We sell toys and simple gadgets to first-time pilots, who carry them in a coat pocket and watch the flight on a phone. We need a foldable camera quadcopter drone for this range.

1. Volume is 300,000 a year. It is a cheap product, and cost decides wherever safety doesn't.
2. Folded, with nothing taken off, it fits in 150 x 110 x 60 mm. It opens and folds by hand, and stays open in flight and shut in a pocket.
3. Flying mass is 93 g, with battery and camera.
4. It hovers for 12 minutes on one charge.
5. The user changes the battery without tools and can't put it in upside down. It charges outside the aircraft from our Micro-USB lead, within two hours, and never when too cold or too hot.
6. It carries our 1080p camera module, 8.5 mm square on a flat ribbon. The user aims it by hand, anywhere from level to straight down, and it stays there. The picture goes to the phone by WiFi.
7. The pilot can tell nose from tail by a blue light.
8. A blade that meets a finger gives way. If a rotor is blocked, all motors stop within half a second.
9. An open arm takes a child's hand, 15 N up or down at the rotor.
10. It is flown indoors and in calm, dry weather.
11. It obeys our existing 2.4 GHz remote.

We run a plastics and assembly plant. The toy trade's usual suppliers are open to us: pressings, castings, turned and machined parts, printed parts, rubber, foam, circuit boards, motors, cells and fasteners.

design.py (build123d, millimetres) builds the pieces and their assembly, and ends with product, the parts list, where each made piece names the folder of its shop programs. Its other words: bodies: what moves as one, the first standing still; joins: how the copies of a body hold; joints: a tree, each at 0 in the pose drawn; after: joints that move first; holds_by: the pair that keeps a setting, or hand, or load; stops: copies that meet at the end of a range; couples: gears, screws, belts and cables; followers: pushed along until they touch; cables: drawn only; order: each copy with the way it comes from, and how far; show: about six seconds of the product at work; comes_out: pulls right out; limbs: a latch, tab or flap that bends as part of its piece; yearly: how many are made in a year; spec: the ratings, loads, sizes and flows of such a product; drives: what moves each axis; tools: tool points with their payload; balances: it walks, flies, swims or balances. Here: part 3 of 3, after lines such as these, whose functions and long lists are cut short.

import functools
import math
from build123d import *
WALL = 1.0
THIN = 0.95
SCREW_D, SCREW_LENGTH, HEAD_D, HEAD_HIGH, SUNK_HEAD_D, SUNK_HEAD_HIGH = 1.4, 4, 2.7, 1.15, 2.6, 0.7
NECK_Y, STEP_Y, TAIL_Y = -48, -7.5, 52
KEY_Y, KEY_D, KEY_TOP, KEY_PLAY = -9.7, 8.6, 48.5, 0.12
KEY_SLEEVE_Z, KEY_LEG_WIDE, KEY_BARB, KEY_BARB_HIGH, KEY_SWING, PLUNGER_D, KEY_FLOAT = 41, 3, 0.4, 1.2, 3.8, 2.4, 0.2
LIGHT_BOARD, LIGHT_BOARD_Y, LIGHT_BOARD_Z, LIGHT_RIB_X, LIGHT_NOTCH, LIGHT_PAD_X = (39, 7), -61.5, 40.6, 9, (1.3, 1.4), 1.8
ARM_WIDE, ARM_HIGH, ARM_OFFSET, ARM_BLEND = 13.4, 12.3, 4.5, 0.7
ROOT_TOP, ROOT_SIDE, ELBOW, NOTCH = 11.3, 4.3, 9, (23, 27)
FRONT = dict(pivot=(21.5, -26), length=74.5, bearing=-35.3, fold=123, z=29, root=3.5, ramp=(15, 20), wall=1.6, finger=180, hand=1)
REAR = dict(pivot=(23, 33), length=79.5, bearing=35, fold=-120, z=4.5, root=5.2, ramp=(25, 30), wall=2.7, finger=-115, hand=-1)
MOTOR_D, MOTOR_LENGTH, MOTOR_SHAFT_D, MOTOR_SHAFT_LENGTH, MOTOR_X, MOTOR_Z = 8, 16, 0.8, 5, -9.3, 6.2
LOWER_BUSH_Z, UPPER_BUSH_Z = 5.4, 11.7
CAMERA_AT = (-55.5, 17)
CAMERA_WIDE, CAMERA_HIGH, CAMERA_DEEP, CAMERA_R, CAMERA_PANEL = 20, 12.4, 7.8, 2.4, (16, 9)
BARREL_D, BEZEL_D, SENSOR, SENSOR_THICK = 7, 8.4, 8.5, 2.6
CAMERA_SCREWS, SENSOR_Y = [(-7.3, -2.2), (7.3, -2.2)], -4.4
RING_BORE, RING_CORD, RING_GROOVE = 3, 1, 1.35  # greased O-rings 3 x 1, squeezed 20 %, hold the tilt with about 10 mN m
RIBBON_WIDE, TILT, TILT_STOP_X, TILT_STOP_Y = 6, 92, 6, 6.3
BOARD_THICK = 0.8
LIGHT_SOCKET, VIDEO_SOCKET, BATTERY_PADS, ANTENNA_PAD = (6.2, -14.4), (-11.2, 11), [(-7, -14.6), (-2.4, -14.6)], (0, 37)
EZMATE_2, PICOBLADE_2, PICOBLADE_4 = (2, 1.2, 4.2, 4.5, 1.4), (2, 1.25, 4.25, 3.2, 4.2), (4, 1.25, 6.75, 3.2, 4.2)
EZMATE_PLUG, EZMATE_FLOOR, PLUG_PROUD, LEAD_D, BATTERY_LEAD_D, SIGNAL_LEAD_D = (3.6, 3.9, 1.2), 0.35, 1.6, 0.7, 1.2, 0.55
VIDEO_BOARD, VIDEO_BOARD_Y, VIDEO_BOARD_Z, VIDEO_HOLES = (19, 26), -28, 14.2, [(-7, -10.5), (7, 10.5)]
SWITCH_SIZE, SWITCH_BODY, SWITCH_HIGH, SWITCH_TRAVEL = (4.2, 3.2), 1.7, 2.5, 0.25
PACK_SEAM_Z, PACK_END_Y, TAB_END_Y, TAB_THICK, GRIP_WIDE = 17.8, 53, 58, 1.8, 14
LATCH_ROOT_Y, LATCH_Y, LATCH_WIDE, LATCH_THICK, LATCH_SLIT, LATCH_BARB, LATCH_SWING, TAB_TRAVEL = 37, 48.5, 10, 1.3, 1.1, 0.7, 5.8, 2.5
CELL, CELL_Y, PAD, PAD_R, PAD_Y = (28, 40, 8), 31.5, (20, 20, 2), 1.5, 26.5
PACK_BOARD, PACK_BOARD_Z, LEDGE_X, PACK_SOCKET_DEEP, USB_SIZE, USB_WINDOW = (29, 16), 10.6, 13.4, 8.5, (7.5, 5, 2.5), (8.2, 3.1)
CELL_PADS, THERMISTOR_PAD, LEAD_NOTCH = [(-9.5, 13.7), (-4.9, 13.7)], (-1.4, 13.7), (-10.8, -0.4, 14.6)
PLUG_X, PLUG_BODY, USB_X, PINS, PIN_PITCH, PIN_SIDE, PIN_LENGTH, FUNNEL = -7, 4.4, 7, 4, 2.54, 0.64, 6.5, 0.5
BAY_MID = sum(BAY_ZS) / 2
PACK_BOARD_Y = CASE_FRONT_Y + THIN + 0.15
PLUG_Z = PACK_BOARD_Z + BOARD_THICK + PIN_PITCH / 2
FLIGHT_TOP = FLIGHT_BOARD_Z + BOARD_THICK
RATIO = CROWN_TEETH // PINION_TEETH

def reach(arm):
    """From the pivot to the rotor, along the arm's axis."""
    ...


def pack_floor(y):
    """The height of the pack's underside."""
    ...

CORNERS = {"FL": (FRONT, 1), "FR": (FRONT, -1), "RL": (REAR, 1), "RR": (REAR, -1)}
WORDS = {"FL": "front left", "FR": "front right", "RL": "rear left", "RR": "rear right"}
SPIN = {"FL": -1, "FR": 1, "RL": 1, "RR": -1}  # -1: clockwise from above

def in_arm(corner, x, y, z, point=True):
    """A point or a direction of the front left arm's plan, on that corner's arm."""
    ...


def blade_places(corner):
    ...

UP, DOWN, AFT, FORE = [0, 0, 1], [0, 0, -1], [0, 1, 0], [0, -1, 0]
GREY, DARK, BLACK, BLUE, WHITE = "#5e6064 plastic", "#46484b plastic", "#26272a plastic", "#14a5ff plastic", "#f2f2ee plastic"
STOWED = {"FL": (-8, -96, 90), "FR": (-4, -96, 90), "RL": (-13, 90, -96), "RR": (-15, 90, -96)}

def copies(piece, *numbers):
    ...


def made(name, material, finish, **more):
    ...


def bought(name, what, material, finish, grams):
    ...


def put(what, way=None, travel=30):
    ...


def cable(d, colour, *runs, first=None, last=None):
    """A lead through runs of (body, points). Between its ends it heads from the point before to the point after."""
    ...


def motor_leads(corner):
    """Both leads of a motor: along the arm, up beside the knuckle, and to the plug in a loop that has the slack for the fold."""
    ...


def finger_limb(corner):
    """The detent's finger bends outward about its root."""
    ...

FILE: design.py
def corner_parts(corner):
    """Bodies, joints, joins, gearing, drive and assembly of one arm with its rotor."""
    (arm, side), word, n = CORNERS[corner], WORDS[corner], list(CORNERS).index(corner) + 1
    shell, cover, pairs = f"{word.capitalize()} arm-1", f"{word.capitalize()} cover-1", (2 * n - 1, 2 * n)
    motor, motor_shaft, pinion, gear, shaft, hub, cap = (f"{piece}-{n}" for piece in ("Motor", "Motor shaft", "Pinion", "Crown gear", "Rotor shaft", "Propeller hub", "Hub cap"))
    bushes, screws, hub_screws = copies("Bush", *pairs), copies("Arm screw", *range(3 * n - 2, 3 * n + 1)), copies("Hub screw", *pairs)
    blades = copies("Blade A" if SPIN[corner] < 0 else "Blade B", *((1, 2) if arm is FRONT else (3, 4)))
    hand, pivot_x = side * arm["hand"], -reach(arm)
    stowed = dict(zip((f"{word} rotor", f"{word} blade 1", f"{word} blade 2"), STOWED[corner]))
    if arm is FRONT:
        rear = "R" + corner[1]
        stowed |= dict(zip((f"{WORDS[rear]} rotor", f"{WORDS[rear]} blade 1", f"{WORDS[rear]} blade 2", f"{WORDS[rear]} fold"), (*STOWED[rear], -REAR["fold"])))
    return {
        "bodies": {f"{word} arm": [shell, cover, motor, *bushes, *screws], f"{word} rotor": [shaft, gear, hub, cap, *hub_screws], f"{word} motor": [motor_shaft, pinion],
                   **{f"{word} blade {k}": [blade] for k, blade in enumerate(blades, 1)}},
        "joins": [[bushes[0], shell, "press"], [bushes[1], cover, "press"], [pinion, motor_shaft, "press"], [gear, shaft, "press"], [hub, shaft, "press"], [motor, shell, "press"],
                  [f"Motor socket-{n}", "Flight board-1", "solder"], [f"Motor plug-{n}", f"Motor socket-{n}", "press"]],  # the plug has a friction lock and pulls out by hand
        "joints": [{"name": f"{word} fold", "type": "hinge", "on": "body", "moves": f"{word} arm", "at": in_arm(corner, pivot_x, ARM_OFFSET, ROOT_TOP - 3), "axis": [0, 0, hand],
                    "range": [0, abs(arm["fold"])], "after": stowed, "holds_by": [f"{word} detent", shell], "lifted": arm is FRONT},
                   {"name": f"{word} rotor", "type": "hinge", "on": f"{word} arm", "moves": f"{word} rotor", "at": in_arm(corner, 0, 0, UPPER_BUSH_Z + 2), "axis": [0, 0, SPIN[corner]]},
                   {"name": f"{word} motor", "type": "hinge", "on": f"{word} arm", "moves": f"{word} motor", "at": in_arm(corner, MOTOR_X - 2, 0, MOTOR_Z), "axis": in_arm(corner, SPIN[corner], 0, 0, False)},
                   # The blades swing freely and their speed pulls them straight; no stop ends their range
                   *[{"name": f"{word} blade {k}", "type": "hinge", "on": f"{word} rotor", "moves": f"{word} blade {k}", "at": list(place.position), "axis": [0, 0, SPIN[corner]],
                      "range": [-98, 98], "slack": True} for k, place in enumerate(blade_places(corner), 1)]],
        "stops": [{"joint": f"{word} fold", "at": 0, "between": [shell, "Lower shell-1"]},
                  {"joint": f"{word} fold", "at": abs(arm["fold"]), "between": [shell, "Upper shell-1" if arm is FRONT else "Lower shell-1"]}],
        "limbs": [finger_limb(corner)],
        "followers": [{"joint": f"{word} detent", "between": [f"{word} detent", shell], "toward": -1}],
        "couples": [{"follows": f"{word} motor", "drive": f"{word} rotor", "ratio": RATIO, "between": [pinion, gear]}],
        # Hover takes 2.4 mN m at 5800 rpm. Rated is the motor at 1 A, peak at 2 A; at full throttle the rotor reaches 7400 rpm and lifts 42 g.
        "drives": [{"joint": f"{word} rotor", "by": [motor, motor_shaft], "rated": 0.0027, "peak": 0.0057, "speed": 44000}],
        "cables": motor_leads(corner),
        # The gear is pressed on in a fixture that sets its upper face from the shaft's foot within 0.03
        "order": [{"group": f"{word} gear", "steps": [put(shaft), put(gear, DOWN, 15)]},
                  {"group": f"{word} motor", "steps": [put([motor, motor_shaft]), put(pinion, in_arm(corner, 1, 0, 0, False), 8)]},
                  {"group": f"{word} cover", "steps": [put(cover), put(bushes[1], UP, 12)]},
                  {"group": f"{word} propeller", "steps": [put(hub), put(blades, UP, 10), put(cap, UP, 10), put(hub_screws, UP, 10)]},
                  # The propeller is pressed on while the shaft's foot stands on an anvil. The motor comes with its plug, which passes up through the slot at the root.
                  {"group": f"{word} arm", "steps": [put(shell), put(bushes[0], DOWN, 20), put(f"@{word} gear", DOWN), put(f"@{word} propeller", UP, 10), put(f"@{word} motor", DOWN, 15),
                                                     put(f"@{word} cover", DOWN, 15), put(screws, DOWN, 35)]}],
    }


def body_leads():
    light_top, video_top = (FLIGHT_TOP + size[4] + PLUG_PROUD for size in (PICOBLADE_2, PICOBLADE_4))
    video_face, cam_y, cam_z, pack_top = VIDEO_BOARD_Z + BOARD_THICK, *CAMERA_AT, PACK_BOARD_Z + BOARD_THICK
    leads = []
    for (x, y), s, colour in zip(BATTERY_PADS, (-1, 1), ("red", "black")):
        leads.append(cable(BATTERY_LEAD_D, colour, ("body", [(PLUG_X + s * PIN_PITCH, STEP_Y - PLUG_BODY, PLUG_Z + 1.8), (x - 1.9 - 0.3 * s, -15.4, 16), (x - 0.8, -19.6, 17.8), (x - 0.2, -22.6, 22), (x, -22.8, 27.5),
                                                             (x, y - 4, 31.8), (x, y, FLIGHT_TOP)]), first=FORE, last=DOWN))
    for s, colour in ((1, "red"), (-1, "black")):
        x = LIGHT_SOCKET[0] + s * PICOBLADE_2[1] / 2
        leads.append(cable(SIGNAL_LEAD_D, colour, ("body", [(s * LIGHT_PAD_X, LIGHT_BOARD_Y, LIGHT_BOARD_Z), (2 + s * 0.5, -50, 39), (x - 1, -30, 36), (x, LIGHT_SOCKET[1] - 3, light_top + 3.2), (x, LIGHT_SOCKET[1], light_top)]),
                           first=AFT, last=DOWN))
    for k, colour in enumerate(("red", "black", "yellow", "white")):
        x, y, z = -0.4 + 0.7 * k, VIDEO_SOCKET[1] + (k - 1.5) * PICOBLADE_4[1], video_top + 3.6 + 0.6 * k
        leads.append(cable(SIGNAL_LEAD_D, colour, ("body", [(x, -23, video_face), (x, -23, 26), (x - 2.5, -20.5, 35), (x - 5.3, -10, z + 1), (x - 7.8, 1, z + 0.5), (VIDEO_SOCKET[0], y - 2.6, z - 0.4),
                                                            (VIDEO_SOCKET[0], y, video_top)]), first=UP, last=DOWN))
    # The camera's flat ribbon, with a loop for the tilt
    leads.append(cable(0.2, "#c87818", ("camera", [(0, cam_y + SENSOR_Y + SENSOR_THICK, cam_z + 0.6), (0, cam_y + 5.4, cam_z + 0.6)]),
                       ("body", [(0, NECK_Y + 1, cam_z + 0.8), (0, NECK_Y + 3, cam_z - 1), (0, NECK_Y + 3, 10.7), (0, NECK_Y + 5.2, 10.7), (0, NECK_Y + 5.4, video_face - 0.8),
                                 (0, VIDEO_BOARD_Y - VIDEO_BOARD[1] / 2 + 0.3, video_face + 0.5)]), first=AFT, last=AFT))
    # The antennas of the radio and of the video board: quarter-wave wires with a free end
    leads.append(cable(SIGNAL_LEAD_D, "white", ("body", [(*ANTENNA_PAD, FLIGHT_TOP), (ANTENNA_PAD[0], ANTENNA_PAD[1], 36), (3, 33, 41), (5, 17, 42)]), first=UP))
    leads.append(cable(SIGNAL_LEAD_D, "black", ("body", [(-7, -17, VIDEO_BOARD_Z - 1.8), (-9, -18.5, 9.2), (-13, -23, 9), (-13, -39.5, 10)]), first=DOWN))
    for (x, y), d, colour in zip([*CELL_PADS, THERMISTOR_PAD], (1, 1, SIGNAL_LEAD_D), ("red", "black", "yellow")):
        leads.append(cable(d, colour, ("battery", [(x, CELL_Y - CELL[1] / 2, BAY_MID + 2.6), (x, PACK_BOARD_Y + y, pack_top)]), first=FORE, last=DOWN))
    return leads


CORNER_PARTS = [corner_parts(corner) for corner in CORNERS]


def of_corners(key):
    return [item for parts in CORNER_PARTS for item in parts[key]]


def all_rotors(angle):
    return {f"{word} rotor": angle for word in WORDS.values()}


def stow(corner, turns):
    word = WORDS[corner]
    return {f"{word} rotor": 360 * turns + STOWED[corner][0], f"{word} blade 1": STOWED[corner][1], f"{word} blade 2": STOWED[corner][2]}


LATCH_Z = pack_floor(LATCH_ROOT_Y) + THIN / 2

product = {
    "name": "Folding camera quadcopter drone",
    "yearly": 300000,
    "pieces": {
        **made("Lower shell", "ABS", DARK), **made("Upper shell", "ABS", GREY), **made("Camera carrier", "ABS", DARK), **made("Power key", "ABS", GREY),
        **made("Nose lens", "PC", BLUE), **made("Top light window", "PC", BLUE),
        **{name: piece for word in WORDS.values() for part in ("arm", "cover") for name, piece in made(f"{word.capitalize()} {part}", "ABS", DARK).items()},
        **made("Bush", "PA6", WHITE), **made("Crown gear", "acetal (POM)", WHITE), **made("Rotor shaft", "stainless steel 304", "stainless steel"),
        **made("Propeller hub", "ABS", BLACK), **made("Hub cap", "ABS", BLACK), **made("Blade A", "PP", GREY), **made("Blade B", "PP", GREY),
        **made("Camera front", "ABS", BLACK), **made("Camera back", "ABS", BLACK), **made("Battery case", "ABS", BLACK), **made("Battery cap", "ABS", DARK),
        **made("Cell pad", "foam", "black foam"), **made("Barometer ring", "foam", "black foam"), **made("Barometer foam", "foam", "black foam"),
        **made("Flight board", "FR4", "green plastic"), **made("Light board", "FR4", "green plastic"), **made("Battery board", "FR4", "green plastic"),
        **{f"{where} screw": {"bought": f"TAPPING {SCREW_D}x{SCREW_LENGTH}", "finish": "blackened steel"} for where in ("Shell", "Carrier", "Camera", "Hub", "Board", "Plug")},
        "Arm screw": {"bought": f"countersunk tapping screw KA {SCREW_D} x {SCREW_LENGTH}, cross recess", "material": "steel", "finish": "blackened steel", "grams": 0.05,
                      "threads": [{"male": True, "d": SCREW_D, "pitch": -0.45, "from": [0, 0, -SUNK_HEAD_HIGH], "to": [0, 0, -SCREW_LENGTH]}]},
        "Friction ring": {"bought": f"ORING {RING_BORE}x{RING_CORD}", "finish": "black rubber"},
        **bought("Motor", "coreless brushed DC motor 816, 8 x 16, 3.7 V, 50000 rpm, 0.7 ohm, driven to 2 A peak, with suppression capacitor", "steel", "nickel", 2.3),
        **bought("Motor shaft", "coreless brushed DC motor 816, 8 x 16, 3.7 V, 50000 rpm, 0.7 ohm, driven to 2 A peak, with suppression capacitor", "copper", "steel", 1.0),
        **bought("Pinion", "motor pinion, module 0.3, 7 teeth, for a 0.8 shaft", "acetal (POM)", WHITE, 0.02),
        **bought("Camera module", "1080p camera module on ribbon, 8.5 x 8.5", "plastic", BLACK, 0.5),
        **bought("Camera lens", "1080p camera module on ribbon, 8.5 x 8.5", "glass", "#56655e plastic", 0.1),
        **bought("Video board", "WiFi video transmitter module 2.4 GHz, 3.7 V 0.8 W", "FR4", "#1c4f9c plastic", 1.8),
        **bought("Cell", "lithium polymer pouch cell 802840, 3.7 V 0.9 Ah 15C, with protection circuit and 10k thermistor on a third lead", "aluminium laminate", "aluminium", 18),
        **bought("Motor socket", "Pico-EZmate socket 78171-0002, 2 ways, 3 A", "PA6", BLACK, 0.04), **bought("Motor plug", "Pico-EZmate plug 78172-0002, 2 ways, 3 A", "PA6", BLACK, 0.03),
        **bought("Light socket", "PicoBlade socket 53047-0210, 2 ways", "PA6", WHITE, 0.05), **bought("Light plug", "PicoBlade plug 51021-0200, 2 ways", "PA6", WHITE, 0.03),
        **bought("Video socket", "PicoBlade socket 53047-0410, 4 ways", "PA6", WHITE, 0.08), **bought("Video plug", "PicoBlade plug 51021-0400, 4 ways", "PA6", WHITE, 0.05),
        **bought("Power switch", "tactile switch 4.2 x 3.2 x 2.5, 1.6 N", "plastic", "steel", 0.05), **bought("Switch stem", "tactile switch 4.2 x 3.2 x 2.5, 1.6 N", "plastic", BLACK, 0.01),
        **bought("Battery plug", "battery plug with screw ears, 4 pins at 2.54, 6.3 A a pin, with leads", "PA6", BLACK, 0.45),
        **bought("Pack socket", "battery socket, 4 ways at 2.54, right-angle, 6.3 A a pin", "PA6", BLACK, 0.33),
        **bought("Charge socket", "Micro-USB B socket", "steel", "nickel", 0.2),
    },
    "bodies": {
        "body": ["Lower shell-1"],
        **{name: members for parts in CORNER_PARTS for name, members in parts["bodies"].items()},
        "camera": ["Camera front-1", "Camera back-1", "Camera module-1", "Camera lens-1", *copies("Camera screw", 1, 2), *copies("Friction ring", 1, 2)],
        "battery": ["Battery case-1", "Battery cap-1", "Cell-1", "Cell pad-1", "Cell pad-2", "Battery board-1", "Pack socket-1", "Charge socket-1"],
        "power key": ["Power key-1"],
        "switch stem": ["Switch stem-1"],
    },
    "joins": [
        *of_corners("joins"),
        ["Top light window-1", "Upper shell-1", "glue"],
        *[[part, "Flight board-1", "solder"] for part in ("Light socket-1", "Video socket-1", "Power switch-1")],
        ["Barometer ring-1", "Flight board-1", "glue"], ["Barometer foam-1", "Barometer ring-1", "glue"],
        ["Light plug-1", "Light socket-1", "press"], ["Video plug-1", "Video socket-1", "press"],  # these plugs have friction locks and pull out by hand
        ["Battery cap-1", "Battery case-1", "weld"],  # ultrasonic; drawn as welded, without its energy director
        ["Cell pad-1", "Cell-1", "glue"], ["Cell pad-2", "Cell-1", "glue"], ["Cell pad-2", "Battery case-1", "glue"],
        ["Pack socket-1", "Battery board-1", "solder"], ["Charge socket-1", "Battery board-1", "solder"],
    ],
    "joints": [
        *of_corners("joints"),
        {"name": "camera tilt", "type": "hinge", "on": "body", "moves": "camera", "at": [0, *CAMERA_AT], "axis": [1, 0, 0], "range": [0, TILT], "holds_by": ["Friction ring-1", "Camera carrier-1"]},
        {"name": "battery", "type": "slide", "on": "body", "moves": "battery", "at": [0, CELL_Y, BAY_MID], "axis": AFT, "range": [0, 62], "comes_out": True, "after": {"battery latch": LATCH_SWING},
         "holds_by": ["battery latch", "Lower shell-1"]},
        # The key rests on the switch's stem, and the switch's own dome returns both
        {"name": "power key", "type": "slide", "on": "body", "moves": "power key", "at": [0, KEY_Y, KEY_TOP - 2], "axis": DOWN, "range": [-KEY_FLOAT, SWITCH_TRAVEL], "holds_by": "hand"},
        {"name": "switch", "type": "slide", "on": "body", "moves": "switch stem", "at": [0, KEY_Y, FLIGHT_TOP + SWITCH_BODY], "axis": DOWN, "range": [0, SWITCH_TRAVEL]},
    ],
    "limbs": [
        *of_corners("limbs"),
        {"name": "battery latch", "of": "Battery case-1", "box": [[-LATCH_WIDE / 2 - 0.5, LATCH_ROOT_Y + 1, 4], [LATCH_WIDE / 2 + 0.5, TAB_END_Y + 0.5, LATCH_Z + 1.5]],
         "at": [0, LATCH_ROOT_Y + 1, LATCH_Z], "axis": [1, 0, 0], "range": [0, LATCH_SWING]},
        *[{"name": f"{name} key leg", "of": "Power key-1", "box": [[-KEY_LEG_WIDE / 2 - 0.5, min(way * 2.5, way * 6), -10], [KEY_LEG_WIDE / 2 + 0.5, max(way * 2.5, way * 6), -WALL - 0.2]],
           "at": [0, KEY_Y + way * (KEY_D - THIN) / 2, KEY_TOP - WALL - 0.2], "axis": [-way, 0, 0], "range": [0, KEY_SWING]} for name, way in (("front", -1), ("rear", 1))],
    ],
    "stops": [*of_corners("stops"), {"joint": "camera tilt", "at": 0, "between": ["Camera back-1", "Camera carrier-1"]}, {"joint": "camera tilt", "at": TILT, "between": ["Camera front-1", "Camera carrier-1"]}],
    "followers": [*of_corners("followers"), {"joint": "switch", "between": ["Switch stem-1", "Power key-1"], "toward": -1}],
    "couples": of_corners("couples"),
    "drives": of_corners("drives"),
    "tools": [{"on": "Camera lens-1", "at": [0, CAMERA_AT[0] - CAMERA_DEEP - 0.8, CAMERA_AT[1]], "payload_kg": 0}],
    "balances": True,
    # VBAT, 3.7 V from the cell (13.5 A at most): 4.0 A in hover, 5.8 A at full throttle and 8.3 A for the moment of a spin-up, by two pins a pole of the pack's socket and the battery plug,
    #   and two 22 AWG leads to the flight board.
    #   Each motor: MOSFET Q1 to Q4 with a flyback diode and a 30 milliohm shunt, 0.9 A in hover, 1.4 A at full throttle and 2 A at peak, by a 3 A plug and two 28 AWG leads through its arm.
    #   Nose and top lights: MOSFET Q5, 25 mA, the nose's by a PicoBlade plug and two leads.
    #   Video board: MOSFET Q6, 0.22 A, by the four-lead harness that also carries the serial line. The camera hangs on its ribbon.
    # +3V0, 40 mA from regulator U5: controller, radio with its wire antenna, inertial sensor and barometer, all on the flight board.
    #   The power key only turns this regulator on; no load current passes through its switch.
    # VBUS, 5 V 0.7 A from the pack's Micro-USB socket: the charger on the battery board, which fills the cell in 1.3 hours plus the slow finish. It reads the cell's thermistor by a third lead,
    #   charges only between 3 and 45 C, and stops by itself when the cell is full.
    # There are no brakes or encoders. A blocked motor would draw 5.3 A: the controller reads each shunt, holds that motor's current to 2 A, and cuts all four if it stays there for 0.3 s.
    # The stop key is on the remote; the gate pull-downs keep the motors off while the controller is reset.
    "cables": [*of_corners("cables"), *body_leads()],
    "order": [
        *of_corners("order"),
        {"group": "flight board", "steps": [put("Flight board-1"), put([*copies("Motor socket", 1, 2, 3, 4), "Light socket-1", "Video socket-1"], UP, 10), put(["Power switch-1", "Switch stem-1"], UP, 10),
                                            put("Barometer ring-1", UP, 10), put("Barometer foam-1", UP, 10)]},
        {"group": "camera", "steps": [put("Camera front-1"), put(["Camera module-1", "Camera lens-1"], AFT, 15), put("Camera back-1", AFT, 10), put(copies("Camera screw", 1, 2), AFT, 15),
                                      put("Friction ring-1", [1, 0, 0], 6), put("Friction ring-2", [-1, 0, 0], 6)]},
        {"group": "upper shell", "steps": [put("Upper shell-1"), put("Top light window-1", DOWN, 40)]},
        {"group": "battery board", "steps": [put("Battery board-1"), put(["Pack socket-1", "Charge socket-1"], UP, 10)]},
        {"group": "cell", "steps": [put("Cell-1"), put("Cell pad-1", UP, 10), put("Cell pad-2", DOWN, 10)]},
        # The cell's leads are soldered to the board on the bench, and both are laid into the open tray together
        {"group": "battery", "steps": [put("Battery case-1"), put(["@battery board", "@cell"], UP, 15), put("Battery cap-1", UP, 15)]},
        put("Lower shell-1"),
        {"put": ["Battery plug-1"], "path": [[0, -9, 0], [0, 0, -25]]}, put(copies("Plug screw", 1, 2), DOWN),
        put("@flight board", UP), put(copies("Board screw", 1, 2, 3, 4), UP),
        put("Light board-1", UP, 15), put("Nose lens-1", UP, 15),
        put(["@rear left arm", "@rear right arm"], UP, 60), put(["@front left arm", "@front right arm"], UP, 60),
        put("Video board-1", DOWN), put(copies("Board screw", 5, 6), DOWN),
        put([*copies("Motor plug", 1, 2, 3, 4), "Light plug-1", "Video plug-1"], UP, 20),
        put("@upper shell", UP, 45), put(copies("Shell screw", 1, 2, 3, 4, 5, 6), DOWN, 45), put("Power key-1", UP, 22),
        put("@camera", DOWN), put("Camera carrier-1", DOWN), put(copies("Carrier screw", 1, 2, 3), DOWN),
        put("@battery", AFT, 65),
    ],
    "show": [
        {"light": True, "seconds": 0.4},
        {"move": {**all_rotors(1440), "camera tilt": 60}, "seconds": 2.4, "steady": True},
        {"move": {**{k: v for corner in CORNERS for k, v in stow(corner, 5).items()}, "camera tilt": 0}, "seconds": 1},
        {"move": {"rear left fold": -REAR["fold"], "rear right fold": -REAR["fold"]}, "seconds": 1.1},
        {"move": {"front left fold": FRONT["fold"], "front right fold": FRONT["fold"]}, "seconds": 1.1},
    ],
    "spec": {"grams": 93, "volts": 3.7, "watts": 11, "run_hours": 0.2, "rpm": 7400, "use": "toy"},
}
